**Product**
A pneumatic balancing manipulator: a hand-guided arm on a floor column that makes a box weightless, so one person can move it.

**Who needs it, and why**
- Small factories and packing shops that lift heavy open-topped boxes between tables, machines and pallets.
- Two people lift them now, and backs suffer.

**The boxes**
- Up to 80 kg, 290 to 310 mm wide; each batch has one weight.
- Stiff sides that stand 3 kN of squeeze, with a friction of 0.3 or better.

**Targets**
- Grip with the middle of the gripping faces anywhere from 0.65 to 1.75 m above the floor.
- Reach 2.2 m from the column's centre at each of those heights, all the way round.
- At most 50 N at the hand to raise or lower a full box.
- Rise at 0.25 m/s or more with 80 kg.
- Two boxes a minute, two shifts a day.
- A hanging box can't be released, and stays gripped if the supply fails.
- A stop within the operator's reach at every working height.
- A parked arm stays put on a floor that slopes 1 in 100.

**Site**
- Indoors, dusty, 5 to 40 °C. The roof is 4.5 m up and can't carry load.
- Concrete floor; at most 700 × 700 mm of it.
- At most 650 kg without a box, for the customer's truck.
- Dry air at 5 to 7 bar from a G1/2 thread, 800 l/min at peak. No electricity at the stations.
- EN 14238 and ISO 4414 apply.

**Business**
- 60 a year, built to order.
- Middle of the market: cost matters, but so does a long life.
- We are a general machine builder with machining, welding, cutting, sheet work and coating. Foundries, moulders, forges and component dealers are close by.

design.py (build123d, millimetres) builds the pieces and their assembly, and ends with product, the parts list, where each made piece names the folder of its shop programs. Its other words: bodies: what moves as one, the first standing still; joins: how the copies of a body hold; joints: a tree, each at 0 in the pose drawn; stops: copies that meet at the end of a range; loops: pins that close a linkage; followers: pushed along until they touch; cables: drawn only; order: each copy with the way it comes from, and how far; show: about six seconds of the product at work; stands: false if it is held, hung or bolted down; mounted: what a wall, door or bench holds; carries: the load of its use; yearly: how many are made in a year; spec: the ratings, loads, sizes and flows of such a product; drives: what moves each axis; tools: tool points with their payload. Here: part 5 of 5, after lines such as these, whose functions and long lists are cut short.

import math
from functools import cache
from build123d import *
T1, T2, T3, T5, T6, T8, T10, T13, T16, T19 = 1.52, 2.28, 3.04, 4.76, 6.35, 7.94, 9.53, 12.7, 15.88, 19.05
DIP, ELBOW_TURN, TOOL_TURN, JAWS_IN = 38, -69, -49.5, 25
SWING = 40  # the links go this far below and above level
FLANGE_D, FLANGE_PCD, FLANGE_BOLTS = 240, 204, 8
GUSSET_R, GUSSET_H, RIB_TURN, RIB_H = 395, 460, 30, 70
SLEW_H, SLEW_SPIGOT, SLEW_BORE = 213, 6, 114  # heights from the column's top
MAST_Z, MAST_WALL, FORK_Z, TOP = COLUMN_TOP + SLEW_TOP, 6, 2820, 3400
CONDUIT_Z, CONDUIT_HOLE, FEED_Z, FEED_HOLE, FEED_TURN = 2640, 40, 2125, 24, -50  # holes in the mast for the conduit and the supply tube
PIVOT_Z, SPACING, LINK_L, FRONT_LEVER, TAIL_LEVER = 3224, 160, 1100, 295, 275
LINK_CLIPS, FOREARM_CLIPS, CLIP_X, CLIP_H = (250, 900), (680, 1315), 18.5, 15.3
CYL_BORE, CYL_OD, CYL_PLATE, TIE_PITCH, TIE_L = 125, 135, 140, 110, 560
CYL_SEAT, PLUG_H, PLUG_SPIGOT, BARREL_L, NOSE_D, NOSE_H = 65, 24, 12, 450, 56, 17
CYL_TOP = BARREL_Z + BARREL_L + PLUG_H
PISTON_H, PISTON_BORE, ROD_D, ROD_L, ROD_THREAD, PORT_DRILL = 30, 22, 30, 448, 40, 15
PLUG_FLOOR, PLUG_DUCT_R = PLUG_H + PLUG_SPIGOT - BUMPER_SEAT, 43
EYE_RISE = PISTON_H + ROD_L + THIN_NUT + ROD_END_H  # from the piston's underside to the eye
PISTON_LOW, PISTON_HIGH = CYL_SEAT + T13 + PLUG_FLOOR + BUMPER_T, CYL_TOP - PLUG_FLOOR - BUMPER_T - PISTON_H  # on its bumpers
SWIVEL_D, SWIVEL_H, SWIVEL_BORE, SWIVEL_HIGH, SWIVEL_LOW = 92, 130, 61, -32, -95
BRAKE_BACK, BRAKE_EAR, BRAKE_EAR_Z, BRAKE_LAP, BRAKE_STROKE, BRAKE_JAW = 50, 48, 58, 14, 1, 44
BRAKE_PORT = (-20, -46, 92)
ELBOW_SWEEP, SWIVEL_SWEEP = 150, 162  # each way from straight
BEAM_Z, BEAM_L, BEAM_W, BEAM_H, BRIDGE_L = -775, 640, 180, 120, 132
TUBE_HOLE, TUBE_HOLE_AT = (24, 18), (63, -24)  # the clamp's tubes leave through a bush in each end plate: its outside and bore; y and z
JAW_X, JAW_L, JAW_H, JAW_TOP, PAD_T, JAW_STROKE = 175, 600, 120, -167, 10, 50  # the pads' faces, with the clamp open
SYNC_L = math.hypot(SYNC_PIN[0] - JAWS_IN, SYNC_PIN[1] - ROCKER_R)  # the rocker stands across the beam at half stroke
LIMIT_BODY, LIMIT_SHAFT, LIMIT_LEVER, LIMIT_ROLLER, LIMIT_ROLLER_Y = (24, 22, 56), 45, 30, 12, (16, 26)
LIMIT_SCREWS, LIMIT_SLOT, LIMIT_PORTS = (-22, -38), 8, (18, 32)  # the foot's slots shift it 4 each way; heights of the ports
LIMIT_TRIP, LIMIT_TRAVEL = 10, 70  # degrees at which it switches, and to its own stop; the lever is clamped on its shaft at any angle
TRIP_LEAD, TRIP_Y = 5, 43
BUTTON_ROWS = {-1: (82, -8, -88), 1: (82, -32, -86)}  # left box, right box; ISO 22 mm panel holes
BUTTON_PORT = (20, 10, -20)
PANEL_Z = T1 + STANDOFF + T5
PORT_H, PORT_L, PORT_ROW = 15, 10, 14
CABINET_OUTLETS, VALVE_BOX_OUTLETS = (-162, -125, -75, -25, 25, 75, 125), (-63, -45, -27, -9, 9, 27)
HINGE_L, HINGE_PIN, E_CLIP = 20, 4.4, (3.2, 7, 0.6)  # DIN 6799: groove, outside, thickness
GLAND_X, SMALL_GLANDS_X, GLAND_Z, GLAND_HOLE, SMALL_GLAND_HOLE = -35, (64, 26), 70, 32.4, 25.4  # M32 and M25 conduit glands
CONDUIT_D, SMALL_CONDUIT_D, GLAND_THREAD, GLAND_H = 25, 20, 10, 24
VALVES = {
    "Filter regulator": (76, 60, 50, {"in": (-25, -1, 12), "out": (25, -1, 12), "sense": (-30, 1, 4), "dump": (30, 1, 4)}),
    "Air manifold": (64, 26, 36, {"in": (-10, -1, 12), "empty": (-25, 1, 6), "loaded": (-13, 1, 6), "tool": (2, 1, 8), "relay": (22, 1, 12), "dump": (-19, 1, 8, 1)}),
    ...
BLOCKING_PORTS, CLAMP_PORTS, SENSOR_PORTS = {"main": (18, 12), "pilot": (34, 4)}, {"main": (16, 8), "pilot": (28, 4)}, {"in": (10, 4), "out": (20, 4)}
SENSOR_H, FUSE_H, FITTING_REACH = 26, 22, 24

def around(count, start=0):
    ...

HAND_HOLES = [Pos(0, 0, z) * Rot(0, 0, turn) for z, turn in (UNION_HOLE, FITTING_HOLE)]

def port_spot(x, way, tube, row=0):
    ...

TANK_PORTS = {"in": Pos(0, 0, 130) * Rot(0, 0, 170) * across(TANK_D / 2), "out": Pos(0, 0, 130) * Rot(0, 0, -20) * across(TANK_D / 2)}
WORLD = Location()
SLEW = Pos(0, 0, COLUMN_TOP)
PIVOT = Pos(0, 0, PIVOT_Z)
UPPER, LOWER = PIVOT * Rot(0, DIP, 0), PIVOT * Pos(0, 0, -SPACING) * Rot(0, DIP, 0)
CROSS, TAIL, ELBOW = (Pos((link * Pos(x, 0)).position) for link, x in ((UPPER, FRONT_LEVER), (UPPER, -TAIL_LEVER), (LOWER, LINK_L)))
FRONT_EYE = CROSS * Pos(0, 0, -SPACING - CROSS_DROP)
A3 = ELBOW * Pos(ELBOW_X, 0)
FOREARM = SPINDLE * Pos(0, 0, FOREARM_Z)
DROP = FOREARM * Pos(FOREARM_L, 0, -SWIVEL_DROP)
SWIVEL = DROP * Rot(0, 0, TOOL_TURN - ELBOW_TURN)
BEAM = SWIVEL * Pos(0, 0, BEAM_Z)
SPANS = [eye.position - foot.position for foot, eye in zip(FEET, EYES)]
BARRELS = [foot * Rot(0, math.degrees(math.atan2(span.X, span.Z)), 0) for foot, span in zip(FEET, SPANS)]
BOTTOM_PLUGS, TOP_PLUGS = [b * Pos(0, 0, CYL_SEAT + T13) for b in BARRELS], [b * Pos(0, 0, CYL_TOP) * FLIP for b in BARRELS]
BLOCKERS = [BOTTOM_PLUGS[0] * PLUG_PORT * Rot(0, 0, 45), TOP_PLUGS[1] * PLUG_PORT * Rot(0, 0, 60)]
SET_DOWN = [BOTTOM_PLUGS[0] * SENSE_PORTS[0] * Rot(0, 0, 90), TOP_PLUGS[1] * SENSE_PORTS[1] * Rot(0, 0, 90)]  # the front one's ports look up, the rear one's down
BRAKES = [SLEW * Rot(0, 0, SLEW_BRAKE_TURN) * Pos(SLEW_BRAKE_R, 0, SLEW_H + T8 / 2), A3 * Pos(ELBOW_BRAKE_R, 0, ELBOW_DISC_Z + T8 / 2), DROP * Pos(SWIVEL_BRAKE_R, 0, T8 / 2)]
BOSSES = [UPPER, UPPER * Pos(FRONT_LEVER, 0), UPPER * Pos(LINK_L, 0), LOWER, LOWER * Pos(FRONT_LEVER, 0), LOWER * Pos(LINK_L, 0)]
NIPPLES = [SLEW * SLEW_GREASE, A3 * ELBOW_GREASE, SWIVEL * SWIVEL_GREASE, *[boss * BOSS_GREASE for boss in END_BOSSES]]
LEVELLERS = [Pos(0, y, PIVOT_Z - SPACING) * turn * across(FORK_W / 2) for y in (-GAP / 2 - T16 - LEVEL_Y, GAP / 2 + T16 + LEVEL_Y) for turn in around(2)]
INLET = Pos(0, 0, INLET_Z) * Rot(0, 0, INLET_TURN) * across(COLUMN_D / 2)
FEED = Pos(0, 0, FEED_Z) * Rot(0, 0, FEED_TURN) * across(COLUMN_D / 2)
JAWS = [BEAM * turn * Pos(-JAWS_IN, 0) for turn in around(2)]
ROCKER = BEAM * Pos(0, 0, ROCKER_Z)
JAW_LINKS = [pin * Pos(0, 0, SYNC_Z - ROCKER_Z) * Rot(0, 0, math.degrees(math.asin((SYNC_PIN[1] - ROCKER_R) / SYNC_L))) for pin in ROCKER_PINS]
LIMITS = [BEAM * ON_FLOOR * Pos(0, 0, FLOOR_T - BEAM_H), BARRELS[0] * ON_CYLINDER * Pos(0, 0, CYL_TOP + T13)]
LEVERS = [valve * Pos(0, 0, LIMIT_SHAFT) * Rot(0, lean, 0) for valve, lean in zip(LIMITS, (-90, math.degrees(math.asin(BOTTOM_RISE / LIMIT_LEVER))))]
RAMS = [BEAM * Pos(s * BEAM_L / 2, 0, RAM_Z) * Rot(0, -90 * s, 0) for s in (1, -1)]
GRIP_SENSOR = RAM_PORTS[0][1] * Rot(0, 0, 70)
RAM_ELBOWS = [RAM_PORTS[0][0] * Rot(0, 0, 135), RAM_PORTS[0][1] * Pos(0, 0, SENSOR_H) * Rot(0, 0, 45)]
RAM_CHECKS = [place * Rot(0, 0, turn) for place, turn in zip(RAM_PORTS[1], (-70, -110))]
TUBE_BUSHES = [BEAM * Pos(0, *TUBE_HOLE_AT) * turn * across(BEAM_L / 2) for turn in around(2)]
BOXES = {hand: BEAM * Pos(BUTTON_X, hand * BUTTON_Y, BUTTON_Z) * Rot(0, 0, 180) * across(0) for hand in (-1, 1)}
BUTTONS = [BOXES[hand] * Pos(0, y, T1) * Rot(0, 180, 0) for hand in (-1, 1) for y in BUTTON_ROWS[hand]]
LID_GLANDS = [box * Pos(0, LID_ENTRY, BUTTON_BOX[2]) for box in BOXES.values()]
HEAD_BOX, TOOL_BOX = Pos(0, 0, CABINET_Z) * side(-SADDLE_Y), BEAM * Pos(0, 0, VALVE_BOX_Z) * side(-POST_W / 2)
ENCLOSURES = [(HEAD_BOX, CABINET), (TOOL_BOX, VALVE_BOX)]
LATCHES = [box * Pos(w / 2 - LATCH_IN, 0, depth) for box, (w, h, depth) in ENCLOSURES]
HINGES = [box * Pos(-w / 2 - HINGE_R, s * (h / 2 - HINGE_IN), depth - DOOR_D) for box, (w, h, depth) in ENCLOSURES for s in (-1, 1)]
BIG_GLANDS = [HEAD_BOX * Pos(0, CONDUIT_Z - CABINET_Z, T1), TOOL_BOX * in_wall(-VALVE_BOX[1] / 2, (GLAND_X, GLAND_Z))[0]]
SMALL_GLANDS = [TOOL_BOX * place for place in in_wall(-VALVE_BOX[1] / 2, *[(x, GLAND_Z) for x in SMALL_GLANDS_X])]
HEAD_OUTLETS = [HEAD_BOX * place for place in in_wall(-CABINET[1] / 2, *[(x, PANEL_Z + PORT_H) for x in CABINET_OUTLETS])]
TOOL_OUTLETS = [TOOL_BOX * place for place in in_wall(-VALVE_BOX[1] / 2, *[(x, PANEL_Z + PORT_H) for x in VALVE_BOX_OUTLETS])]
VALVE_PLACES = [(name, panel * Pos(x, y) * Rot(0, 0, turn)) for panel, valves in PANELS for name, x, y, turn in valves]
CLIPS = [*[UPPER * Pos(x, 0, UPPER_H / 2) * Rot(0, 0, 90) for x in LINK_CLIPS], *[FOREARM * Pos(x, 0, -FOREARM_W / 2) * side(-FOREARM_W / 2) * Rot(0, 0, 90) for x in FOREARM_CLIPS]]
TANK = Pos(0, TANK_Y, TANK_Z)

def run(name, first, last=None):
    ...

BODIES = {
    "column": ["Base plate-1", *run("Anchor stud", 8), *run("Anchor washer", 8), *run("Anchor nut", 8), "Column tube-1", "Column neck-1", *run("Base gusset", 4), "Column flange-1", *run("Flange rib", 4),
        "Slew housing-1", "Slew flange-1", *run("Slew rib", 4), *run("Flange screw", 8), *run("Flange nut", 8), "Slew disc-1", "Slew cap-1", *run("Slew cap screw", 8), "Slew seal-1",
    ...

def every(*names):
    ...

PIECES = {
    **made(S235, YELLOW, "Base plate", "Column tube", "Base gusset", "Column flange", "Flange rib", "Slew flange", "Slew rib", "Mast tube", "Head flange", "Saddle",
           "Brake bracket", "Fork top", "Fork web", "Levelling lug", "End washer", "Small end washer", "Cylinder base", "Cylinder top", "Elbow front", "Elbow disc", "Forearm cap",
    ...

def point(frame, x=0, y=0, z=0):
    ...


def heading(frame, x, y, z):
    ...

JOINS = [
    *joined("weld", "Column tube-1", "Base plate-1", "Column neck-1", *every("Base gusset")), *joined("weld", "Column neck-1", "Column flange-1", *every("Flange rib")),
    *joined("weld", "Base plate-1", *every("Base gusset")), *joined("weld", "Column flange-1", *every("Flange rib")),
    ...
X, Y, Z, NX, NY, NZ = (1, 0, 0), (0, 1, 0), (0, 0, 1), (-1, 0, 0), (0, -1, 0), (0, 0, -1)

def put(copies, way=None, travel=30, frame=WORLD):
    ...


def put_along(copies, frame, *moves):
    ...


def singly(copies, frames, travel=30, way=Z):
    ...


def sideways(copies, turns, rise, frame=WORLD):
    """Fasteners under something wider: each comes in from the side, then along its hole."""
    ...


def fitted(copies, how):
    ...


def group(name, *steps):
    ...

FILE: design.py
def link_bearings(k):
    """The six needle bearings of a link, three from each side, and its two grease nipples."""
    return [*[put([*[f"Needle {ring}-{2 * k - 1 + s}" for ring in ("cup", "cage")], *[f"Pivot {ring}-{4 * k - n + s}" for n in (3, 1) for ring in ("bearing", "needles")]], way, 35) for s, way in ((0, NY), (1, Y))],
            *singly(run("Grease nipple", 2 * k + 2, 2 * k + 3), NIPPLES[2 * k + 1:], 15)]


def washers(first, way, travel):
    """The thrust washers and shims of an end pivot, slid in beside its boss."""
    return [put(run(name, first, first + 1), way, travel) for name in ("Pivot washer", "Pivot shim")]


def ends_on(washer, first_washer, first_screw):
    return [put(f"{name}-{first + s}", way) for s, way in ((0, NY), (1, Y)) for name, first in ((washer, first_washer), ("Pin screw", first_screw))]


def pinned(pin, *ends):
    return [put(pin, NY, 200), *ends_on(*ends)]


def lift_cylinder(k):
    b, ports = BARRELS[k - 1], [f"Blocking valve-{k}", f"Exhaust fuse-{k}"]
    return [
        group(f"foot {k}", put(f"Cylinder base-{k}"), put(run("Cylinder ear", 2 * k - 1, 2 * k), NZ, 30, b), put(f"Foot boss-{k}", NY, 70), put(f"Foot bush-{2 * k - 1}", NY), put(f"Foot bush-{2 * k}", Y)),
        group(f"gland {k}", put(f"Top plug-{k}"), put(f"Rod seal-{k}", NZ, 60, b), put(f"Rod bush-{k}", NZ, 30, b), put(f"Plug ring-{2 * k}", NZ, 20, b),
              put(f"Lift bumper-{2 * k}", NZ, 20, b)),
        group(f"piston {k}", put(f"Piston rod-{k}"), put(f"Piston-{k}", NZ, 50, b), put(f"Piston nut-{k}", NZ, 25, b), put(f"Piston seal-{k}", NZ, 20, b), fitted(f"Wear band-{k}", "wound")),
        group(f"cylinder {k}", put(f"@foot {k}"), put(f"Bottom plug-{k}", Z, 20, b), put(f"Plug ring-{2 * k - 1}", Z, 20, b), put(f"Lift bumper-{2 * k - 1}", Z, 20, b),
              put(f"Barrel-{k}", Z, 20, b), put(f"@piston {k}", Z, 470, b), put(f"@gland {k}", Z, 500, b), put(f"Cylinder top-{k}", Z, 480, b), put(run("Tie rod", 4 * k - 3, 4 * k), Z, 570, b),
              put(run("Tie nut", 8 * k - 7, 8 * k - 4), NZ, 20, b), put(run("Tie nut", 8 * k - 3, 8 * k), Z, 30, b), put(ports, X, 20, b),
              put(f"Silencer-{k}", X, 20, b), put([f"Set-down sensor-{k}", f"Port plug-{k}"], Y, 20, b),
              *[put(["Bottom valve-1", "Bottom lever-1"], Z, 30, b), put(run("Valve screw", 29, 30), Z, 30, b)] * (k == 1),
              put(f"Rod nut-{k}", Z, 50, b), put([f"Rod end-{k}", f"Rod end ball-{k}"], Z, 40, b))]


def jaw(k):
    frame = JAWS[k - 1]
    return [group(f"link {k}", put(f"Jaw link-{k}"), put(run("Link bush", 2 * k - 1, 2 * k), NZ, 15)),
            group(f"jaw {k}", put(f"Carrier-{k}"), put(f"Jaw bracket-{k}", NZ), put(run("Jaw gusset", 3 * k - 2, 3 * k), NZ), put(f"Push lug-{k}", Z), put(f"Push gusset-{k}", NX, 70, frame),
                  put(f"Link block-{k}", Z), put(f"Jaw plate-{k}", NX, 30, frame), put(run("Jaw screw", 4 * k - 3, 4 * k), NX, 30, frame), put(f"Jaw pad-{k}", NX, 30, frame),
                  put(run("Pad screw", 8 * k - 7, 8 * k), NX, 30, frame), put(f"@link {k}", Z), put(f"Link screw-{k + 2}", Z)),
            group(f"ram {k}", put([f"Clamp cylinder-{k}", f"Clamp rod-{k}"]), put(f"Clamp nut-{2 * k - 1}", NX, 45, frame), *[put("Grip sensor-1", Y, 20, BEAM)] * (k == 2),
                  put([f"Clamp elbow-{k}", f"Clamp check-{k}"], Y, 20, BEAM))]


def fit_jaw(k):
    frame = JAWS[k - 1]
    return [put(run("Carriage", 2 * k - 1, 2 * k), X, 130, frame), put(f"@jaw {k}", NZ, 160), put(run("Carrier screw", 8 * k - 7, 8 * k), NZ), put(f"@ram {k}", X, 100, frame),
            put(run("Cylinder screw", 4 * k - 3, 4 * k), NX, 30, frame), put(f"Clamp nut-{2 * k}", NX, 20, frame), put(f"Link screw-{k}", NZ)]


def hung_door(k, leaf, latch, knob):
    box = ENCLOSURES[k - 1][0]
    return group(f"door {k}", put(leaf), put(run("Hinge socket", 2 * k - 1, 2 * k), NX, 20, box), put([latch, knob], Z, 30, box), put(f"Latch nut-{k}", NZ, 25, box),
                 put(f"Latch cam-{k}", NZ, 15, box), put(f"Cam washer-{k}", NZ, 15, box), put(f"Cam screw-{k}", NZ, 15, box))


def hang_door(k):
    box = ENCLOSURES[k - 1][0]
    return [put_along(f"@door {k}", box, (0, HINGE_L + 4, 0), (0, 0, 40)), put(run("Hinge clip", 2 * k - 1, 2 * k), NX, 10, box)]


def brake(k):
    return [put([f"Brake-{k}", f"Brake piston-{k}"], X, 60, BRAKES[k - 1]), put(run("Brake screw", 2 * k - 1, 2 * k), X, 30, BRAKES[k - 1])]


def button_box_steps(hand, box, buttons):
    frame, k = BOXES[hand], (hand + 3) // 2
    lid = group(f"lid {k}", put(f"Button box lid-{k}"), put(run("Lid nut", 4 * k - 3, 4 * k - 2), Y, 10, frame), put(run("Lid nut", 4 * k - 1, 4 * k), NY, 10, frame),
                put(f"Small gland-{k}", Z, 20, frame), put(f"Small gland nut-{k}", NZ, 35, frame))
    return lid, group(f"buttons {k}", put(box), put(buttons, Z, 110, frame),
                 put(run("Bezel", 3 * k - 2, 3 * k), NZ, 35, frame), *[put("Stop mushroom-1", NZ, 20, frame)] * (hand < 0), put(f"@lid {k}", Z, 40, frame))


FORK_BOLTS, TRIM_BOLTS = [45 * k + 22.5 for k in range(FLANGE_BOLTS)], range(45, 360, 90)
COLUMN_BOLTS = [turn + RIB_TURN for turn in FORK_BOLTS]
ORDER = [
    group("column top", put("Column neck-1"), put("Column flange-1", Z), *singly(every("Flange rib"), around(4, RIB_TURN), 60, X)),
    group("column", put("Base plate-1"), put("Column tube-1", Z), put(every("Base gusset"), Z), put("@column top", Z)),
    group("slew", put("Slew housing-1"), put("Slew flange-1", NZ), put(every("Slew rib"), Z, 200), put("Grease nipple-1", Z, 15, NIPPLES[0]),
          put(["Slew top cup-1", "Slew top cone-1"], Z, 45), put(["Slew bottom cup-1", "Slew bottom cone-1"], NZ, 60),
          put("Slew disc-1", Z), put("Slew cap-1", Z), put("Slew seal-1", Z), put(every("Slew cap screw"), Z), put("Slew spindle-1", Z, 270),
          put("Slew tab washer-1", NZ), put("Slew nut-1", NZ), put(["Rotary union-1", "Union rotor-1"], NZ), put("Feed fitting-1", Z)),
    group("mast", put("Mast foot-1"), put("Mast tube-1", Z), put(every("Foot lug"), Z), put("Brake bracket-1", X, 30, BRAKES[0]), put(every("Rear bracket"), NX),
          put(run("Saddle", 2), Y), put(run("Saddle", 3, 4), NY), put("Head flange-1", Z), put(every("Fork dowel"), Z), put("Mast bush-1", Z, 20, FEED), put("Conduit bush-1", NY, 20)),
    group("fork", put("Head flange-2"), put(every("Fork side"), Z), put("Fork web-1", X), put("Fork web-2", NX), put(run("Levelling lug", 2), NY), put(run("Levelling lug", 3, 4), Y)),
    group("upper link", put("Upper link-1"), put("End boss-1", NX, 30, UPPER), put("Tail plate-1", NY), put("Tail plate-2", Y), put("Link boss-1", NY, 110), put("End boss-2", X, 30, UPPER), *link_bearings(1),
          put(run("Conduit clip", 2), Z, 30, UPPER), put(run("Clip screw", 2), Z, 35, UPPER)),
    group("lower link", put("Lower link-1"), put("Link boss-2", NY, 110), put("End boss-3", NX, 30, LOWER), put("End boss-4", X, 30, LOWER), *link_bearings(2)),
    *lift_cylinder(1), *lift_cylinder(2),
    group("elbow spindle", put("Elbow spindle-1"), put("Elbow disc-1", Z, 170), put(every("Elbow disc screw"), Z)),
    group("elbow", put("Elbow housing-1"), put("Elbow cheek-1", NY), put("Elbow cheek-2", Y), put("Elbow front-1", X), put("Grease nipple-2", Z, 15, NIPPLES[1]),
          put(["Elbow cup-2", "Elbow cone-2"], NZ, 50), put("Elbow seal-1", NZ), put(["Elbow cup-1", "Elbow cone-1"], Z, 60), put("@elbow spindle", NZ, 160), put("Elbow tab washer-1", Z, 40),
          put("Elbow nut-1", Z, 40), put("Elbow cap-1", Z), put(every("Elbow cap screw"), Z), *brake(2)),
    # every cup is pressed into its bare housing on the bench; the spindles then slide through the cones
    group("swivel", put("Swivel housing-1"), put(["Swivel cup-1", "Swivel cone-1"], Z, 40), put(["Swivel cup-2", "Swivel cone-2"], NZ, 45), put("Swivel seal-1", Z), put("Grease nipple-3", Z, 15, NIPPLES[2]),
          put("Swivel disc-1", Z), put(every("Swivel disc screw"), Z), put("Swivel buffer-1", Z), put("Stop peg-1", Z, 45)),
    group("yoke", put("Yoke plate-1"), put(run("Cardan lug", 2), NZ)),
    group("forearm", put("Forearm tube-1"), put("Forearm cap-1", NX, 20, FOREARM), put("Forearm cap-2", X, 20, FOREARM), put("Forearm pad-1", Z), put(every("Pad rib"), NZ, 100), put("Stop post-1", Z, 100),
          put("Drop tube-1", NZ), put("Keel-1", NZ), put("Swivel spindle-1", NZ), put("Stop lug-1", NX, 30, FOREARM), put("Brake bracket-2", X, 30, FOREARM), put("Elbow buffer-1", Z, 45),
          put(run("Conduit clip", 3, 4), NY, 30, FOREARM), put(run("Clip screw", 3, 4), NY, 35, FOREARM),
          put("@swivel", NZ, 170), put("Swivel tab washer-1", NZ, 35), put("Swivel nut-1", NZ, 35), *brake(3), put("@yoke", NZ), put(every("Yoke screw"), NZ)),
    group("rocker", put("Jaw rocker-1"), put("Rocker bush-1", NZ, 20), put("Rocker pin-1", Z, 25)),
    *jaw(1), *jaw(2),
    group("handle", put("Handle bar-1"), put("Handle key-1", NX, 20, BEAM), put("Handle half-1", NY, 40, BEAM), put("Handle half-2", Y, 40, BEAM), put(every("Box tab"), (-1, 0, 0), 30, BEAM)),
    *button_box_steps(-1, "Left button box-1", ["Stop valve-1", "Toggle valve-1", "Red button-1"]),
    *button_box_steps(1, "Right button box-1", ["Toggle valve-2", "Green button-1", "Red button-2"]),
    group("controls", put("@handle"), put("@buttons 1", Y, 90, BEAM), put("@buttons 2", NY, 90, BEAM), put(run("Box screw", 4), Z, 15), put(run("Box screw", 5, 8), NZ, 15)),
    group("handle arm", put("Handle arm-1"), put("Arm plate-1", NX, 30, BEAM), put("Arm head-1", X, 30, BEAM)),
    group("valve box", put("Valve box-1"), put(run("Hinge pin", 3, 4), NX, 20, TOOL_BOX), put("Keeper-2", Z, 20, TOOL_BOX), put(every("Box grommet"), NZ, 15), put(["Gland-2", *run("Small gland", 3, 4)], NZ),
          put_along(["Gland nut-2", *run("Small gland nut", 3, 4)], TOOL_BOX, (0, 15, 0), (0, 0, 70))),
    group("cabinet", put("Cabinet-1"), put(run("Hinge pin", 2), NX, 20), put("Keeper-1", NY, 20), put(every("Cabinet grommet"), NZ, 15), put("Gland-1", NY), put("Gland nut-1", Y, 15)),
    hung_door(1, "Cabinet door-1", "Cabinet latch-1", "Cabinet knob-1"), hung_door(2, "Valve box door-1", "Box latch-1", "Box knob-1"),
    group("sensors", put("Sensor plate-1"), put(["Supply sensor-1", "Dump valve-1"], NX), put(run("Valve screw", 23, 26), NX, 40)),
    # the trough's rail seats, like the carriers', are milled after its last weld; the post is then screwed on
    group("trough", put("Beam floor-1"), put(every("Beam web"), Z), put("Beam side-1", NY, 30, BEAM), put("Beam side-2", Y, 30, BEAM), put("Beam end-1", X, 30, BEAM), put("Beam end-2", NX, 30, BEAM),
          *singly(every("Beam bush"), TUBE_BUSHES)),
    group("post", put("Beam bridge-1"), put("Post-1", Z), put(run("Post rib", 2), Y, 60, BEAM), put(run("Post rib", 3, 4), NY, 60, BEAM), put("Post flange-1", Z), put(run("Cardan lug", 3, 4), Z)),
    group("clamp", put("@trough"), put("@post", Z), *sideways(every("Bridge screw"), (180, 180, 0, 0), 30, BEAM), put("Cardan block-1", Z, 50), put("Cardan pin-2", X, 80, BEAM), put("Cardan nut-2", NX, 20, BEAM),
          put(every("Rail"), NZ), put(every("Rail screw"), NZ, 40), put("@rocker", NZ), put("Rocker washer-1", NZ), put("Rocker screw-1", NZ, 45), *fit_jaw(1), *fit_jaw(2),
          put(["Empty-jaw valve-1", "Empty-jaw lever-1"], Z, 130), put(run("Valve screw", 27, 28), Z, 130),
          put("@valve box", NY, 40, BEAM), put(run("Panel spacer", 5, 6), NY, 120, BEAM), put_along("Valve panel-1", TOOL_BOX, (0, 0, 110)), put(every("Valve box screw"), NY, 120, BEAM),
          put(["Clamp valve-1", "Logic block-1", "Precision regulator-3"], NY, 120, BEAM), put(run("Valve screw", 17, 22), NY, 120, BEAM), *hang_door(2),
          put("@handle arm", X, 40, BEAM), put("Back plate-1", NX, 30, BEAM), put(every("Arm screw"), X, 100, BEAM), put(run("Tube clamp", 2), X, 30, BEAM), put("@controls", X, 120, BEAM),
          put(run("Tube clamp", 3, 4), X, 30, BEAM), put(every("Tube clamp screw"), X, 50, BEAM)),
    put(every("Anchor stud")), put("@column", Z, 70), put(every("Anchor washer"), Z, 50), put(every("Anchor nut"), Z, 50),
    put("@slew", Z, 120), *sideways(run("Flange screw", 8), COLUMN_BOLTS, 60), *sideways(run("Flange nut", 8), COLUMN_BOLTS, -20),
    put("Inlet grommet-1", Z, 20, INLET), put("Inlet valve-1", Z, 80, INLET), put("Hand hole cover-1", X, 20, HAND_HOLES[0]), put(run("Cover screw", 2), X, 20, HAND_HOLES[0]),
    put("@mast", Z, 40), *sideways(every("Mast screw"), [22.5, *range(45, 360, 45)], 100), *brake(1), put("@fork", Z), *sideways(run("Flange screw", 9, 16), FORK_BOLTS, 60), *sideways(run("Flange nut", 9, 16), FORK_BOLTS, -20),
    put("@cylinder 1", Z, 70), *pinned("Eye pin-1", "Small end washer", 1, 13), put("@cylinder 2", NX, 150), *pinned("Eye pin-2", "Small end washer", 3, 15),
    put("Levelling bar-1", NY), put("Levelling bar-2", Y), put("@lower link", Z, 500), *washers(5, X, 130), *pinned("Fork pin-2", "End washer", 7, 7),
    put("@upper link", Z, 300), *washers(1, Z, 220), *pinned("Fork pin-1", "End washer", 1, 1), put("Fork top-1", Z), put(run("Fork screw", 2), NY, 35), put(run("Fork screw", 3, 4), Y, 35),
    *singly(every("Levelling nut"), LEVELLERS), *singly(every("Levelling bolt"), LEVELLERS, 75),
    put("@elbow", X, 120), *washers(3, Z, 90), *washers(7, NZ, 90), *pinned("Elbow pin-1", "End washer", 5, 5), *pinned("Elbow pin-2", "End washer", 11, 11),
    put(every("Cross pin"), NY, 140), put(["Thrust washer-1", "Thrust washer-3"], NY), put(["Thrust washer-2", "Thrust washer-4"], Y), put("Cross plate-1", NY), put("Cross plate-2", Y),
    *ends_on("End washer", 3, 3), *ends_on("End washer", 9, 9),
    put(every("Long spacer"), NX, 70), *pinned("Rod pin-1", "Small end washer", 5, 17), put(every("Short spacer"), NX, 70), *pinned("Eye pin-3", "Small end washer", 7, 19),
    put("@forearm", NZ, 80), put(every("Pad bolt"), NZ, 35), put("@clamp", NZ, 60), put("Cardan pin-1", NY, 80, BEAM), put("Cardan nut-1", Y, 20, BEAM),
    *sideways(every("Trim nut"), TRIM_BOLTS, 5, SWIVEL), *sideways(every("Trim screw"), TRIM_BOLTS, 83, SWIVEL),
    put("Hand hole cover-2", Y, 20), put(run("Cover screw", 3, 4), Y, 20),
    put("Receiver-1", Y), put(every("Receiver screw"), Y), put("@cabinet", NY), put(run("Panel spacer", 4), NY, 200), put("Cabinet panel-1", NY, 200), put(every("Cabinet screw"), NY, 200),
    put(["Filter regulator-1", "Air manifold-1", "Lowering valve-1", "Relay regulator-1", "Lift throttle-1", *run("Precision regulator", 2), "Pilot valve-1"], NY, 200),
    put(run("Valve screw", 16), NY, 200),
    put_along("@sensors", HEAD_BOX, (-5, 0, 0), (0, 0, 10), (-35, 0, 0), (0, 0, 150)), put(every("Sensor plate screw"), X, 15), *hang_door(1),
]


def joint(name, kind, on, moves, frame, axis, **more):
    return {"name": name, "type": kind, "on": on, "moves": moves, "at": point(frame), "axis": heading(frame, *axis), **more}


LIFT_RANGE, SWIVEL_TURN = [DIP - SWING, DIP + SWING], TOOL_TURN - ELBOW_TURN
STROKES = [[round(end + EYE_RISE - span.length, 2) for end in (PISTON_LOW, PISTON_HIGH)] for span in SPANS]
JOINTS = [
    joint("slew", "hinge", "column", "head", SLEW * Pos(0, 0, SLEW_H / 2), Z),  # turned by hand, like elbow and swivel; their brakes hold them while the toggle is set
    joint("lift", "hinge", "head", "upper link", PIVOT, NY, range=LIFT_RANGE, holds_by="load"),  # it floats on the air in the two cylinders, and a hand moves it
    joint("lower pivot", "hinge", "head", "lower link", LOWER, NY, range=LIFT_RANGE),
    joint("elbow pivot", "hinge", "upper link", "elbow head", BOSSES[2], Y, range=LIFT_RANGE),
    joint("cross pivot", "hinge", "upper link", "cross plates", CROSS, Y, range=LIFT_RANGE),
    *[j for end, barrel, stroke in zip(("front", "rear"), BARRELS, STROKES) for j in (
        joint(f"{end} foot", "hinge", "head", f"{end} barrel", barrel, Y), joint(f"{end} stroke", "slide", f"{end} barrel", f"{end} rod", barrel * Pos(0, 0, CYL_TOP), Z, range=stroke))],
    joint("elbow", "hinge", "elbow head", "forearm", A3, Z, range=[-ELBOW_SWEEP - ELBOW_TURN, ELBOW_SWEEP - ELBOW_TURN]),
    joint("swivel", "hinge", "forearm", "tool", DROP * Pos(0, 0, -SWIVEL_H / 2), Z, range=[-SWIVEL_SWEEP - SWIVEL_TURN, SWIVEL_SWEEP - SWIVEL_TURN]),
    *[joint(f"{end} jaw", "slide", "tool", f"{end} jaw", ram, Z, range=[-JAWS_IN, JAW_STROKE - JAWS_IN]) for end, ram in zip(("near", "far"), RAMS)],
    joint("rocker", "hinge", "tool", "rocker", ROCKER * Pos(0, 0, T13 / 2), Z),
    *[joint(f"{end} link", "hinge", "rocker", f"{end} link", link * Pos(0, 0, T8 / 2), Z) for end, link in zip(("near", "far"), JAW_LINKS)],
    *[joint(name, "hinge", on, name, lever, NY, range=[0, LIMIT_TRAVEL])  # the valve's own spring brings it back
      for name, on, lever in zip(("empty-jaw lever", "bottom lever"), ("tool", "front barrel"), LEVERS)],
    *[joint(f"{axis} brake", "slide", on, f"{axis} pad", frame, NZ, range=[0, BRAKE_STROKE], holds_by=[f"Brake piston-{k}", f"Brake-{k}"])  # drawn open, as its air holds it; the caliper's springs close it
      for k, axis, on, frame in zip((1, 2, 3), ("slew", "elbow", "swivel"), ("head", "elbow head", "forearm"), BRAKES)],
    *[j for box, on, hinge, latch in zip(("cabinet", "box"), ("head", "tool"), HINGES[::2], LATCHES) for j in (
        joint(f"{box} door", "hinge", on, f"{box} door", hinge, NY, range=[0, 216], after={f"{box} latch": 90}, holds_by="hand"),
        joint(f"{box} latch", "hinge", f"{box} door", f"{box} knob", latch, Z, range=[0, 90]))],  # the latch has its own stops
]


def via(body, frame, *stations):
    return [[body, point(frame, *spot), heading(frame, *way)] for spot, way in stations]


def back(stations):
    return [[body, spot, [-v for v in way]] for body, spot, way in stations[::-1]]


def port(valve, name, copy=0):
    """The mouth of a valve's push-in port, looking out."""
    frame = [place for kind, place in VALVE_PLACES if kind == valve][copy]
    x, way, _, z = port_spot(*VALVES[valve][3][name])
    return via("head" if frame.position.Z > MAST_Z else "tool", frame, ((x, way * (VALVES[valve][1] / 2 + PORT_L - 2), z), (0, way, 0)))


def mouth(body, frame, spot=(0, 0, 0), way=Z):
    return via(body, frame, (spot, way))


def tube(d, start, *rest, finish="#f0461e plastic"):
    """From one mouth to another, by the stations between them."""
    return {"d": d, "finish": finish, "through": [*start, *[station for part in rest[:-1] for station in part], *back(rest[-1])]}


def conduit(d, *parts):
    """Corrugated polyamide conduit, drawn smooth"""
    return tube(d, *parts, finish="black plastic")


def outlet(k, x=0, y=0):
    """Down through a grommet in the cabinet's floor."""
    return mouth("head", HEAD_OUTLETS[k], (x, y, 4))


def in_cabinet(*stations):
    return via("head", HEAD_BOX, *stations)


def at_fitting(body, frame, ports, name):
    return mouth(body, frame, (FITTING_REACH, 0, ports[name][0]), X)


def blocker(k, name):
    return at_fitting(("front barrel", "rear barrel")[k], BLOCKERS[k], BLOCKING_PORTS, name)


def set_down(k, name):
    return at_fitting(("front barrel", "rear barrel")[k], SET_DOWN[k], SENSOR_PORTS, name)


def limit_port(k, row):
    return mouth(("tool", "front barrel")[k], LIMITS[k], (LIMIT_BODY[0] / 2 + PORT_L - 2, 0, LIMIT_PORTS[row]), X)


def beam_end(k, y, z, *outside):
    """Out through the bush in the near or the far end plate, at y and z from its middle, and on by stations given for the near end."""
    stations = [((x, TUBE_HOLE_AT[0] + y, TUBE_HOLE_AT[1] + z), X) for x in (BEAM_L / 2 - T13 - 5, BEAM_L / 2 + 4)] + list(outside)
    return via("tool", BEAM, *[[((-1) ** k * v[0], *v[1:]) for v in station] for station in stations])


def clamp_tube(name, k, trough, *rest):
    """From the clamp valve down beside the post and along the beam's trough inside."""
    out = via("tool", TOOL_OUTLETS[k], ((0, 0, 4), Z)) + via("tool", BEAM, ((k * 10 - 135, -58, 130), NZ), ((k * 10 - 125, -48, 15), NZ), *trough)
    return tube(8, port("Clamp valve", name), out, *rest)


def closing(k):
    return beam_end(k, -4.1, 2.5, ((385, 56, -23), (1, 0, -0.15))), at_fitting("tool", RAM_CHECKS[k], CLAMP_PORTS, "main")


def opening(k):
    out = k * SENSOR_H
    return (beam_end(k, 4.1, 2.5, ((380, 70 + out / 6, -22), (1, 0.1 * k, 0)), ((411, 67 + out * 0.7, -53), (0, 0.25 * k, -1)), ((381, 64 + out, -84), NX)),
            at_fitting("tool", RAM_ELBOWS[k], CLAMP_PORTS, "main"))


def trip_tube(name, k):
    """From the logic block down beside the post to the empty-jaw valve inside."""
    way = via("tool", TOOL_OUTLETS[4], ((4 * k - 2, 0, 4), Z)) + via("tool", BEAM, ((-75 - 5 * k, -74, 165), (-1, 0, -0.8)), ((-142 - 12 * k, -66, 20), (-0.1, 0.1, -1)))
    return tube(4, port("Logic block", name), way, limit_port(0, k))

def grip_tube(start, name, k):
    """From the valve box along the trough to the grip sensor inside."""
    way = via("tool", TOOL_OUTLETS[5], ((4 * k - 2, 0, 4), Z)) + via("tool", BEAM, ((-45 - 5 * k, -80, 175), (-1, 0, -0.7)), ((-80 + 6 * k, -66, 20), (0, 0.1, -1)),
                                                                     ((-135 + 6 * k, 5 + 5 * k, -88), (-1, 1, 0)), ((-245, 60 + 5 * k, -52), (-1, 0, 0.6)))
    return tube(4, start, way, beam_end(1, 4.2 * k - 2.1, -6.3, ((358, 57 + 9 * k, -31), (1, 0, -0.05)), ((378, 57 + 10 * k, -49), (-0.1, 0, -1))), at_fitting("tool", GRIP_SENSOR, SENSOR_PORTS, name))


def button_tube(k, hand_side):
    """From a button's valve along the box's side to the gland in its lid"""
    box, row = divmod(k, 3)
    rows = BUTTON_ROWS[2 * box - 1]
    lane = via("tool", BUTTONS[k], *[((hand_side * (26 + 4 * row), y - rows[row], BUTTON_PORT[2]), Y) for y in (rows[row] + 40, rows[0] - 8)]) * bool(row)
    return tube(4, mouth("tool", BUTTONS[k], (hand_side * BUTTON_PORT[0], BUTTON_PORT[1] - 2, BUTTON_PORT[2]), Y), lane,
                mouth("tool", LID_GLANDS[box], (-hand_side * (2.5 + 2 * (row == 1)), 5 - 5 * row, -GLAND_THREAD), NZ))


def head_end(line):
    return mouth("head", BIG_GLANDS[0], (*LINES[line][1:], GLAND_H))


def tool_end(gland, x, y):
    return mouth("tool", gland, (x, y, -GLAND_THREAD), NZ)


IN_CLIPS = [mouth(body, clip, (0, 0, CLIP_H), NY) for body, clip in zip(("upper link", "upper link", "forearm", "forearm"), CLIPS)]
PORT_Z = PANEL_Z + PORT_H
LINES = {"in": (8, 0, -5), "brake": (6, -5.5, 1.5), "load": (4, 7, 0), "empty": (4, 5.5, 4.5), "stop": (4, 1, 2.5), "lower": (4, 1.5, 7.5), "down": (4, -3, 7)}  # tube, and place in the conduit
ELBOW_LOOP = ((-35, 90, 245), (1, 0.4, -0.4))  # the conduit bows out behind the elbow: 1300 long between its clips, where the raised, straight arm takes 1160
BRAKE_MOUTHS = [mouth(body, frame, (BRAKE_PORT[0], BRAKE_PORT[1] + 4, BRAKE_PORT[2]), NY) for body, frame in zip(("head", "elbow head", "forearm"), BRAKES)]

# The machine has no electrics. One supply: shop air, 5 to 7 bar, 120 l/min on average and 700 at full lifting speed, at the G1/2 valve on the column.
#   Main rail, 12 mm: shut-off valve - rotary union - slew spindle - filter regulator (6 bar at most) with check valve - receiver - manifold.
#   Lift, 0 to 5 bar: manifold - lift throttle - relay regulator - 16 mm link - lowering valve - a 12 mm tube to each blocking valve, which is screwed
#     into its cylinder, under the front piston and over the rear one. A burst or pulled tube slams both shut.
#   Rising speed: the throttle gives 0.3 m/s with 80 kg and 0.5 empty; it lies ahead of the relay, so the hand doesn't feel it below that.
#     If a light or lost box lets the arm leap, the exhaust fuses shut at 0.6 m/s, and the idle ends of both cylinders cushion it.
#   Balance, 6 and 4 mm: the "empty" (2.9 bar) and "loaded" (4.2 bar for 80 kg) precision regulators - pilot valve - the relay's pilot.
#     The pilot valve is bistable: it moves only on a "load" or an "empty" signal, so that a knocked toggle or a lost line changes nothing.
#   The 25 mm conduit holds the tool's supply (8 mm), the brake line (6), and the load, empty, lower, down and stop lines (4).
#   Each 20 mm conduit holds six 4 mm tubes: from the logic block to each of the box's three valves, and back.
#   Clamp, 6 and 8 mm, 5 bar: logic block - grip regulator - clamp valve - both ends of both cylinders; the rocker keeps the jaws centred.
#     A check in each cap-end port keeps the grip whatever tube is lost; only pressure in that cylinder's opening tube, through a 4 mm branch, unseats it.
#   Grip: the jaws close only while the left red and the green button are both held, and open again if one is let go before they have the box.
#     They have it when the clamp valve's closing side reaches the logic block with 4 bar through the grip sensor, which opens only after the
#     piston has stopped and the rod end has emptied to 0.5 bar. "Load" needs that, the left toggle, and the empty-jaw valve at rest.
#     Jaws that close under 260 mm, on nothing or on a lost box, trip that valve, which gives "empty" instead and lets them be opened.
#   Release: both red buttons give "lower", and the lowering valve lets the cylinders down through its throttle at 0.1 m/s. "Down" is fed by the stop line,
#     and comes back only through the supply sensor, both set-down sensors and the bottom valve, in series: the lift is not locked, both cylinders
#     themselves are under 2.4 bar (something carries the box and 300 N of the tool), and the pistons are off their bumpers. A lost tube means no release.
#     Once "down" has stood for 0.3 s with both buttons held, the logic ends "lower", gives "empty", and 1 s later, with the tool afloat, opens the jaws.
#   Brakes, 6 mm: right toggle - logic block - brake line - the three calipers. The push-in tees in the conduit are left off
#     Air opens the calipers while the toggle is off and the stop line stands; without air their springs close them.
#   Stop: logic block, from 4 bar - mushroom - stop line - supply sensor - the pilots of both blocking valves. The mushroom vents the line and sets the brakes.
#     A torn conduit vents it too, and so does the supply sensor, piloted from ahead of the check valve, when the shop's air falls under 4.4 bar or the valve
#     on the column, the second stop, is shut. Each locks the lift at the cylinders and bars release, while the clamp's checks keep the grip.
#   Lock-out: with the valve on the column shut, the dump valve loses its pilot and empties receiver, logic and tubes in 20 s. The bleed buttons on the blocking
#     valves then let the arm down and empty its cylinders (the front one, 2.2 m up, brings a raised handle back to hand), and the checks' screws free the box.
CABLES = [
    conduit(CONDUIT_D, mouth("head", BIG_GLANDS[0], (0, 0, GLAND_H), NZ),
            via("head", WORLD, ((0, -85, CONDUIT_Z), Y), ((-8, 5, CONDUIT_Z + 95), (-0.1, 0, 1)), ((-25, 0, FORK_Z + 20), (-0.2, 0, 1)), ((-68, 0, PIVOT_Z - SPACING), (-0.15, 0, 1)), ((-88, 0, PIVOT_Z - 5), Z)),
            via("upper link", UPPER, ((-50, 0, 76), (1, 0, 0.6)), ((60, 0, 88), (1, 0, -0.15))), IN_CLIPS[0], via("upper link", UPPER, ((570, 0, 68), X)), IN_CLIPS[1],
            via("elbow head", A3, ELBOW_LOOP, ((75, 105, 185), (1, -0.2, -0.75)), ((135, 25, 112), (0.25, -1, -0.6)), ((142, -95, 48), (0.05, -1, -0.7))),
            via("forearm", FOREARM, ((290, 55, 42), (1, -0.35, -0.3)), ((480, -50, 15), (1, -0.5, -0.3))), IN_CLIPS[2],
            via("forearm", FOREARM, ((980, -62, -66), X)), IN_CLIPS[3],
            via("forearm", FOREARM, ((1398, -62, -135), NZ), ((1390, -66, -400), (-0.1, 0, -1)), ((1345, -72, -690), NZ)),
            via("tool", BEAM, ((-85, -40, 585), NZ), ((-150, -50, 430), (-0.7, -0.1, -1)), ((-212, -85, 250), (0, -0.1, -1)), ((-122, -105, 142), X)), back(mouth("tool", BIG_GLANDS[1], (0, 0, GLAND_H))), mouth("tool", BIG_GLANDS[1], (0, 0, -GLAND_THREAD))),
    conduit(SMALL_CONDUIT_D, mouth("tool", SMALL_GLANDS[0], (0, 0, -GLAND_THREAD)), via("tool", BEAM, ((SMALL_GLANDS_X[0], -105, 228), NZ), ((127, -109, 163), X), ((190, -120, 228), (0, -0.2, 1)), ((190, -133, 290), (0, -0.1, 1))),
            mouth("tool", LID_GLANDS[0], (0, 0, GLAND_H))),
    conduit(SMALL_CONDUIT_D, mouth("tool", SMALL_GLANDS[1], (0, 0, -GLAND_THREAD)), via("tool", BEAM, ((SMALL_GLANDS_X[1], -105, 228), NZ), ((85, -80, 150), (1, 0.6, -0.2)), ((140, 10, 145), (0.2, 1, 0.2)), ((165, 115, 260), (0.1, 0.3, 1))),
            mouth("tool", LID_GLANDS[1], (0, 0, GLAND_H))),
    # main rail
    tube(12, mouth("head", Pos(0, 0, MAST_Z + 16)), via("head", FEED, ((0, 0, -12), Z), ((0, 0, 4), Z)), via("head", WORLD, ((75, -160, 2085), (-0.4, -1, -0.6)), ((-30, -185, 2058), NX)), back(outlet(1)), port("Filter regulator", "in")),
    tube(12, port("Filter regulator", "out"), outlet(2), via("head", WORLD, ((-100, -100, 2112), (-0.4, 1, 0)), ((-150, 90, 2128), (-0.3, 1, 0.2)), ((-195, 220, 2205), (-0.1, 1, 0.5))), mouth("head", TANK * TANK_PORTS["in"], (0, 0, 8))),
    tube(12, mouth("head", TANK * TANK_PORTS["out"], (0, 0, 8)), via("head", WORLD, ((170, 130, 2195), (-0.2, -1, -0.5)), ((130, -60, 2100), (-0.3, -1, -0.3)), ((45, -160, 2075), NX)), back(outlet(3)), port("Air manifold", "in")),
    # lift
    tube(12, port("Air manifold", "relay"), port("Lift throttle", "in")), tube(12, port("Lift throttle", "out"), in_cabinet(((44.5, 38, PORT_Z), X)), port("Relay regulator", "in")),
    tube(16, port("Relay regulator", "out"), port("Lowering valve", "in")),
    tube(12, port("Lowering valve", "rear"), outlet(4), via("head", WORLD, ((-35, -130, 2095), (-1, 0.3, 0)), ((-140, -78, 2200), Z), ((-145, -85, 2750), Z)), blocker(1, "main")),
    tube(12, port("Lowering valve", "front"), outlet(5), via("head", WORLD, ((125, -115, 2085), (0.6, 1, 0)), ((150, 40, 2135), (0.1, 1, 0.4))), via("front barrel", BARRELS[0], ((-5, 128, 155), X)), blocker(0, "main")),
    # the blocking valves' pilots
    tube(4, port("Supply sensor", "rear"), in_cabinet(((150, -110, 60), NY)), outlet(6, -2.5, -2.5), via("head", WORLD, ((40, -140, 2060), NX), ((-152, -84, 2190), Z), ((-150, -97, 2760), Z)), blocker(1, "pilot")),
    tube(4, port("Supply sensor", "front"), in_cabinet(((154, -110, 68), NY)), outlet(6, 2.5, -2.5), via("head", WORLD, ((150, -105, 2095), (0.2, 1, 0)), ((160, 50, 2127), (0.1, 1, 0.4))),
         via("front barrel", BARRELS[0], ((0, 141, 155), X)), blocker(0, "pilot")),
    # balance and sensors
    tube(6, port("Air manifold", "empty"), port("Precision regulator", "in")), tube(6, port("Air manifold", "loaded"), port("Precision regulator", "in", 1)),
    tube(6, port("Precision regulator", "out"), in_cabinet(((0, 150, PORT_Z), X)), port("Pilot valve", "b")),
    tube(6, port("Precision regulator", "out", 1), in_cabinet(((22, 132, PORT_Z), X)), port("Pilot valve", "a")),
    tube(4, port("Pilot valve", "out"), port("Relay regulator", "pilot")),
    tube(4, port("Filter regulator", "sense"), in_cabinet(((-115, -45, 85), (0.5, 0.6, 0.8)), ((-20, 5, 115), X), ((115, 18, 92), (1, 0.2, -0.2))), port("Supply sensor", "sense")),
    tube(4, port("Filter regulator", "dump"), in_cabinet(((-62, -50, 80), (0.2, 0.6, 0.8)), ((20, -12, 140), (1, 0.2, 0.2)), ((125, 5, 144), (1, 0.3, 0))), port("Dump valve", "pilot")),
    tube(8, port("Air manifold", "dump"), in_cabinet(((-28, -42, 70), (0.3, 0.6, 1)), ((35, -8, 124), (1, 0.1, 0.15)), ((115, 8, 127), (1, 0.3, 0))), port("Dump valve", "in")),
    # the set-down chain
    tube(4, port("Supply sensor", "permit"), in_cabinet(((140, -110, 62), NY)), outlet(6, -2.5, 2.5), via("head", WORLD, ((40, -150, 2052), NX), ((-164, -74, 2190), Z), ((-155, -62, 2460), (0, 0.1, 1)),
         ((-140, 40, 2640), (0, 0.7, 1))), via("rear barrel", BARRELS[1], ((30, 82, 440), (-0.7, 0, 1))), set_down(1, "in")),
    tube(4, set_down(1, "out"), via("rear barrel", BARRELS[1], ((12, 90, 440), (0.3, 0, -1))), via("head", WORLD, ((-160, 62, 2450), (0.1, 0, -1)), ((-120, 75, 2200), (0.5, 0.2, -1)), ((0, 108, 2150), X),
         ((130, 85, 2225), (1, -0.1, 0.8))), via("front barrel", BARRELS[0], ((-35, 78, 178), X)), set_down(0, "in")),
    tube(4, set_down(0, "out"), via("front barrel", BARRELS[0], ((25, 84, 330), Z), ((70, 76, 540), (0.2, -0.2, 1)), ((84, 48, 596), (-0.2, -0.6, 1))), limit_port(1, 0)),
    tube(4, limit_port(1, 1), via("front barrel", BARRELS[0], ((90, 56, 600), (0.1, 0.6, -1)), ((40, 90, 330), (-0.1, 0, -1)), ((-45, 100, 200), (-1, 0, -0.6))),
         via("head", WORLD, ((165, 40, 2150), (-0.1, -1, -0.4)), ((158, -105, 2100), (-0.2, -1, 0))), back(outlet(6, 2.5, 2.5)),
         in_cabinet(((132, -100, 95), (0, 1, 0.3)), ((100, 130, 110), (-0.2, 1, 0)), ((50, 208, 85), NX)), head_end("down")),
    # the conduit's seven lines in the cabinet
    tube(8, head_end("in"), in_cabinet(((-5, 140, 75), NY), ((-10, 10, 60), (0, -1, -0.3))), port("Air manifold", "tool")),
    *[tube(4, head_end(line), in_cabinet((spot, X)), port(valve, name)) for line, spot, valve, name in (
        ("load", (55, 178, 55), "Pilot valve", "load"), ("empty", (60, 192, 62), "Pilot valve", "empty"), ("stop", (75, 195, 80), "Supply sensor", "in"))],
    tube(4, head_end("lower"), in_cabinet(((10, 150, 105), NY), ((8, -70, 90), (0, -1, -0.3))), port("Lowering valve", "pilot")),
    tube(6, head_end("brake"), in_cabinet(((-60, 190, 70), NX), ((CABINET_OUTLETS[0], 90, 45), NY)), outlet(0), via("head", WORLD, ((-150, -60, 2105), Y), ((-85, 105, 2110), (0.3, 1, -0.1)), ((-95, 165, 2082), (-1, 0.2, -0.6))), BRAKE_MOUTHS[0]),
    # elbow and swivel brakes
    tube(6, BRAKE_MOUTHS[1], via("elbow head", A3, ((88, -95, 70), (-0.3, 0, 1)), ((60, 10, 170), (-0.3, 1, 0.6))), via("elbow head", A3, ELBOW_LOOP)),
    tube(6, BRAKE_MOUTHS[2], via("forearm", DROP, ((85, -105, 40), NZ), ((20, -118, -75), NX)), mouth("forearm", DROP, (-98, -76, -30), (0.5, -0.2, -1))),
    # in the valve box
    *[tube(d, tool_end(BIG_GLANDS[1], x, y), via("tool", TOOL_BOX, ((GLAND_X + 28 + x, -58, GLAND_Z + y), (1, 1, -0.1))), port("Logic block", name)) for name, (d, x, y) in LINES.items()],
    *[tube(4, tool_end(SMALL_GLANDS[k // 3], 4.2 * (k % 3 - 1), y), port("Logic block", f"{way} {k}")) for k in range(len(BUTTONS)) for way, y in (("to", -2.2), ("from", 2.2))],
    tube(6, port("Logic block", "feed"), via("tool", TOOL_BOX, ((0, 98, PORT_Z), NX)), port("Precision regulator", "in", 2)), tube(6, port("Precision regulator", "out", 2), port("Clamp valve", "in")),
    *[tube(4, port("Logic block", name), port("Clamp valve", name)) for name in ("grip", "free")], trip_tube("to jaw", 0), trip_tube("from jaw", 1),
    grip_tube(port("Clamp valve", "sense") + via("tool", TOOL_BOX, ((6, -12, PORT_Z + PORT_ROW), X), ((24, -31, PORT_Z + PORT_ROW - 2), (0, -1, -0.2))), "in", 0), grip_tube(port("Logic block", "sense"), "out", 1),
    *[button_tube(k, hand_side) for k in range(len(BUTTONS)) for hand_side in (-1, 1)],
    # clamp
    clamp_tube("a1", 0, [((-175, 20, -42), (-0.8, 1, 0)), ((-250, 57, -24), (-1, 0.1, 0.1))], *closing(1)),
    clamp_tube("a2", 1, [((-105, 8, -62), Y), ((-65, 40, -62), X), ((70, 42, -62), X), ((230, 57, -25), (1, 0.05, 0.15))], *closing(0)),
    clamp_tube("b1", 2, [((-150, 22, -52), (-0.7, 1, 0)), ((-235, 68, -28), (-1, 0, 0.25))], *opening(1)),
    clamp_tube("b2", 3, [((-93, 12, -42), Y), ((-60, 52, -45), X), ((70, 54, -45), X), ((230, 67, -24), (1, 0.05, 0.1))], *opening(0)),
    *[tube(4, at_fitting("tool", elbow, CLAMP_PORTS, "pilot"), at_fitting("tool", check, CLAMP_PORTS, "pilot")) for elbow, check in zip(RAM_ELBOWS, RAM_CHECKS)],
]

SUPPLY_BAR, LIFT_BAR, GRIP_BAR = 7, 5, 5
LIFT_AREAS = [math.pi / 4 * (CYL_BORE ** 2 - rod ** 2) for rod in (0, ROD_D)]  # the front cylinder pushes, the rear one pulls
GRIP_FORCE, PAYLOAD = GRIP_BAR / 10 * math.pi / 4 * 80 ** 2, 80
OPEN, SHUT = {"near jaw": -JAWS_IN}, {"near jaw": JAW_STROKE - JAWS_IN - 2 * TRIP_LEAD}  # shut on a box 270 wide; the rocker brings the far jaw along

product = {
    "name": "Pneumatic balancing manipulator with box clamp",
    "yearly": 60,
    "pieces": PIECES,
    "bodies": BODIES,
    "joins": JOINS,
    "joints": JOINTS,
    "loops": [{"between": ["lower link", "elbow head"], "at": point(ELBOW), "axis": Y}, {"between": ["lower link", "cross plates"], "at": point(BOSSES[4]), "axis": Y},
              {"between": ["front rod", "cross plates"], "at": point(FRONT_EYE), "axis": Y}, {"between": ["rear rod", "upper link"], "at": point(TAIL), "axis": Y},
              *[{"between": [f"{end} link", f"{end} jaw"], "at": point(link, SYNC_L, 0, T8 / 2), "axis": Z} for end, link in zip(("near", "far"), JAW_LINKS)]],
    "followers": [{"joint": "empty-jaw lever", "between": ["Empty-jaw lever-1", "Push lug-2"], "toward": -1},
                  {"joint": "bottom lever", "between": ["Bottom lever-1", "Cross plate-2"], "toward": -1}],
    "stops": [{"joint": "lift", "at": LIFT_RANGE[0], "between": ["Piston-2", "Lift bumper-4"]}, {"joint": "lift", "at": LIFT_RANGE[1], "between": ["Piston-1", "Lift bumper-2"]},
              *[{"joint": "elbow", "at": s * ELBOW_SWEEP - ELBOW_TURN, "between": ["Elbow buffer-1", cheek]} for s, cheek in zip((-1, 1), every("Elbow cheek"))],
              *[{"joint": "swivel", "at": s * SWIVEL_SWEEP - SWIVEL_TURN, "between": ["Swivel buffer-1", "Stop lug-1"]} for s in (-1, 1)],
              *[{"joint": f"{axis.lower()} brake", "at": BRAKE_STROKE, "between": [f"Brake piston-{k}", f"{axis} disc-1"]} for k, axis in enumerate(("Slew", "Elbow", "Swivel"), 1)]],
    "drives": [*[{"joint": f"{end} stroke", "by": [f"Barrel-{k}", f"Piston-{k}"], "rated": int(area * LIFT_BAR / 10), "peak": int(area * SUPPLY_BAR / 10), "speed": 85, "brake": True}
                 for k, end, area in zip((1, 2), ("front", "rear"), LIFT_AREAS)],  # together they lift the arm; their "brake" is the blocking valve in each port, which traps the air
               *[{"joint": f"{end} jaw", "by": [f"Clamp cylinder-{k}", f"Clamp rod-{k}"], "rated": round(GRIP_FORCE, -1), "peak": 3016, "speed": 80} for k, end in enumerate(("near", "far"), 1)]],
    "tools": [{"on": "Beam floor-1", "at": point(BEAM, z=JAW_TOP - JAW_H / 2), "payload_kg": PAYLOAD}],
    "carries": [{"on": every("Jaw plate"), "newtons": round(PAYLOAD * 9.81)}],
    "cables": CABLES,
    "order": ORDER,
    "show": [{"move": OPEN, "seconds": 0.4}, {"move": SHUT, "seconds": 0.6}, {"move": {"lift": 60}, "seconds": 1.4},
             {"move": {"slew": 70, "elbow": 40, "swivel": 90}, "seconds": 1.6}, {"move": {"lift": 20}, "seconds": 1},
             {"move": OPEN, "seconds": 0.5}, {"move": {"slew": 0, "lift": 0, "elbow": 0, "swivel": 0}, "seconds": 1.6}],
    "stands": False,
    "mounted": ["Base plate-1", *every("Anchor stud")],
    "spec": {
        "grams": 495000,
        "mates": [["Inlet valve-1", "G1/2"]],
        "loads": [{"in": copy, "bar": SUPPLY_BAR} for copy in every("Barrel")],
        "flows": [{"of": "air", "bar": SUPPLY_BAR, "in": point(INLET, z=40), "out": point(WORLD, z=MAST_Z + 20), "bore": 8},
                  {"of": "air", "bar": LIFT_BAR, "in": point(BLOCKERS[0], 22, 0, 18), "out": point(BOTTOM_PLUGS[0], 18, 0, PLUG_H), "bore": 8},
                  {"of": "air", "bar": LIFT_BAR, "in": point(BLOCKERS[1], 22, 0, 18), "out": point(TOP_PLUGS[1], PLUG_DUCT_R, 0, PLUG_FLOOR - 2), "bore": 8}],
    },
}
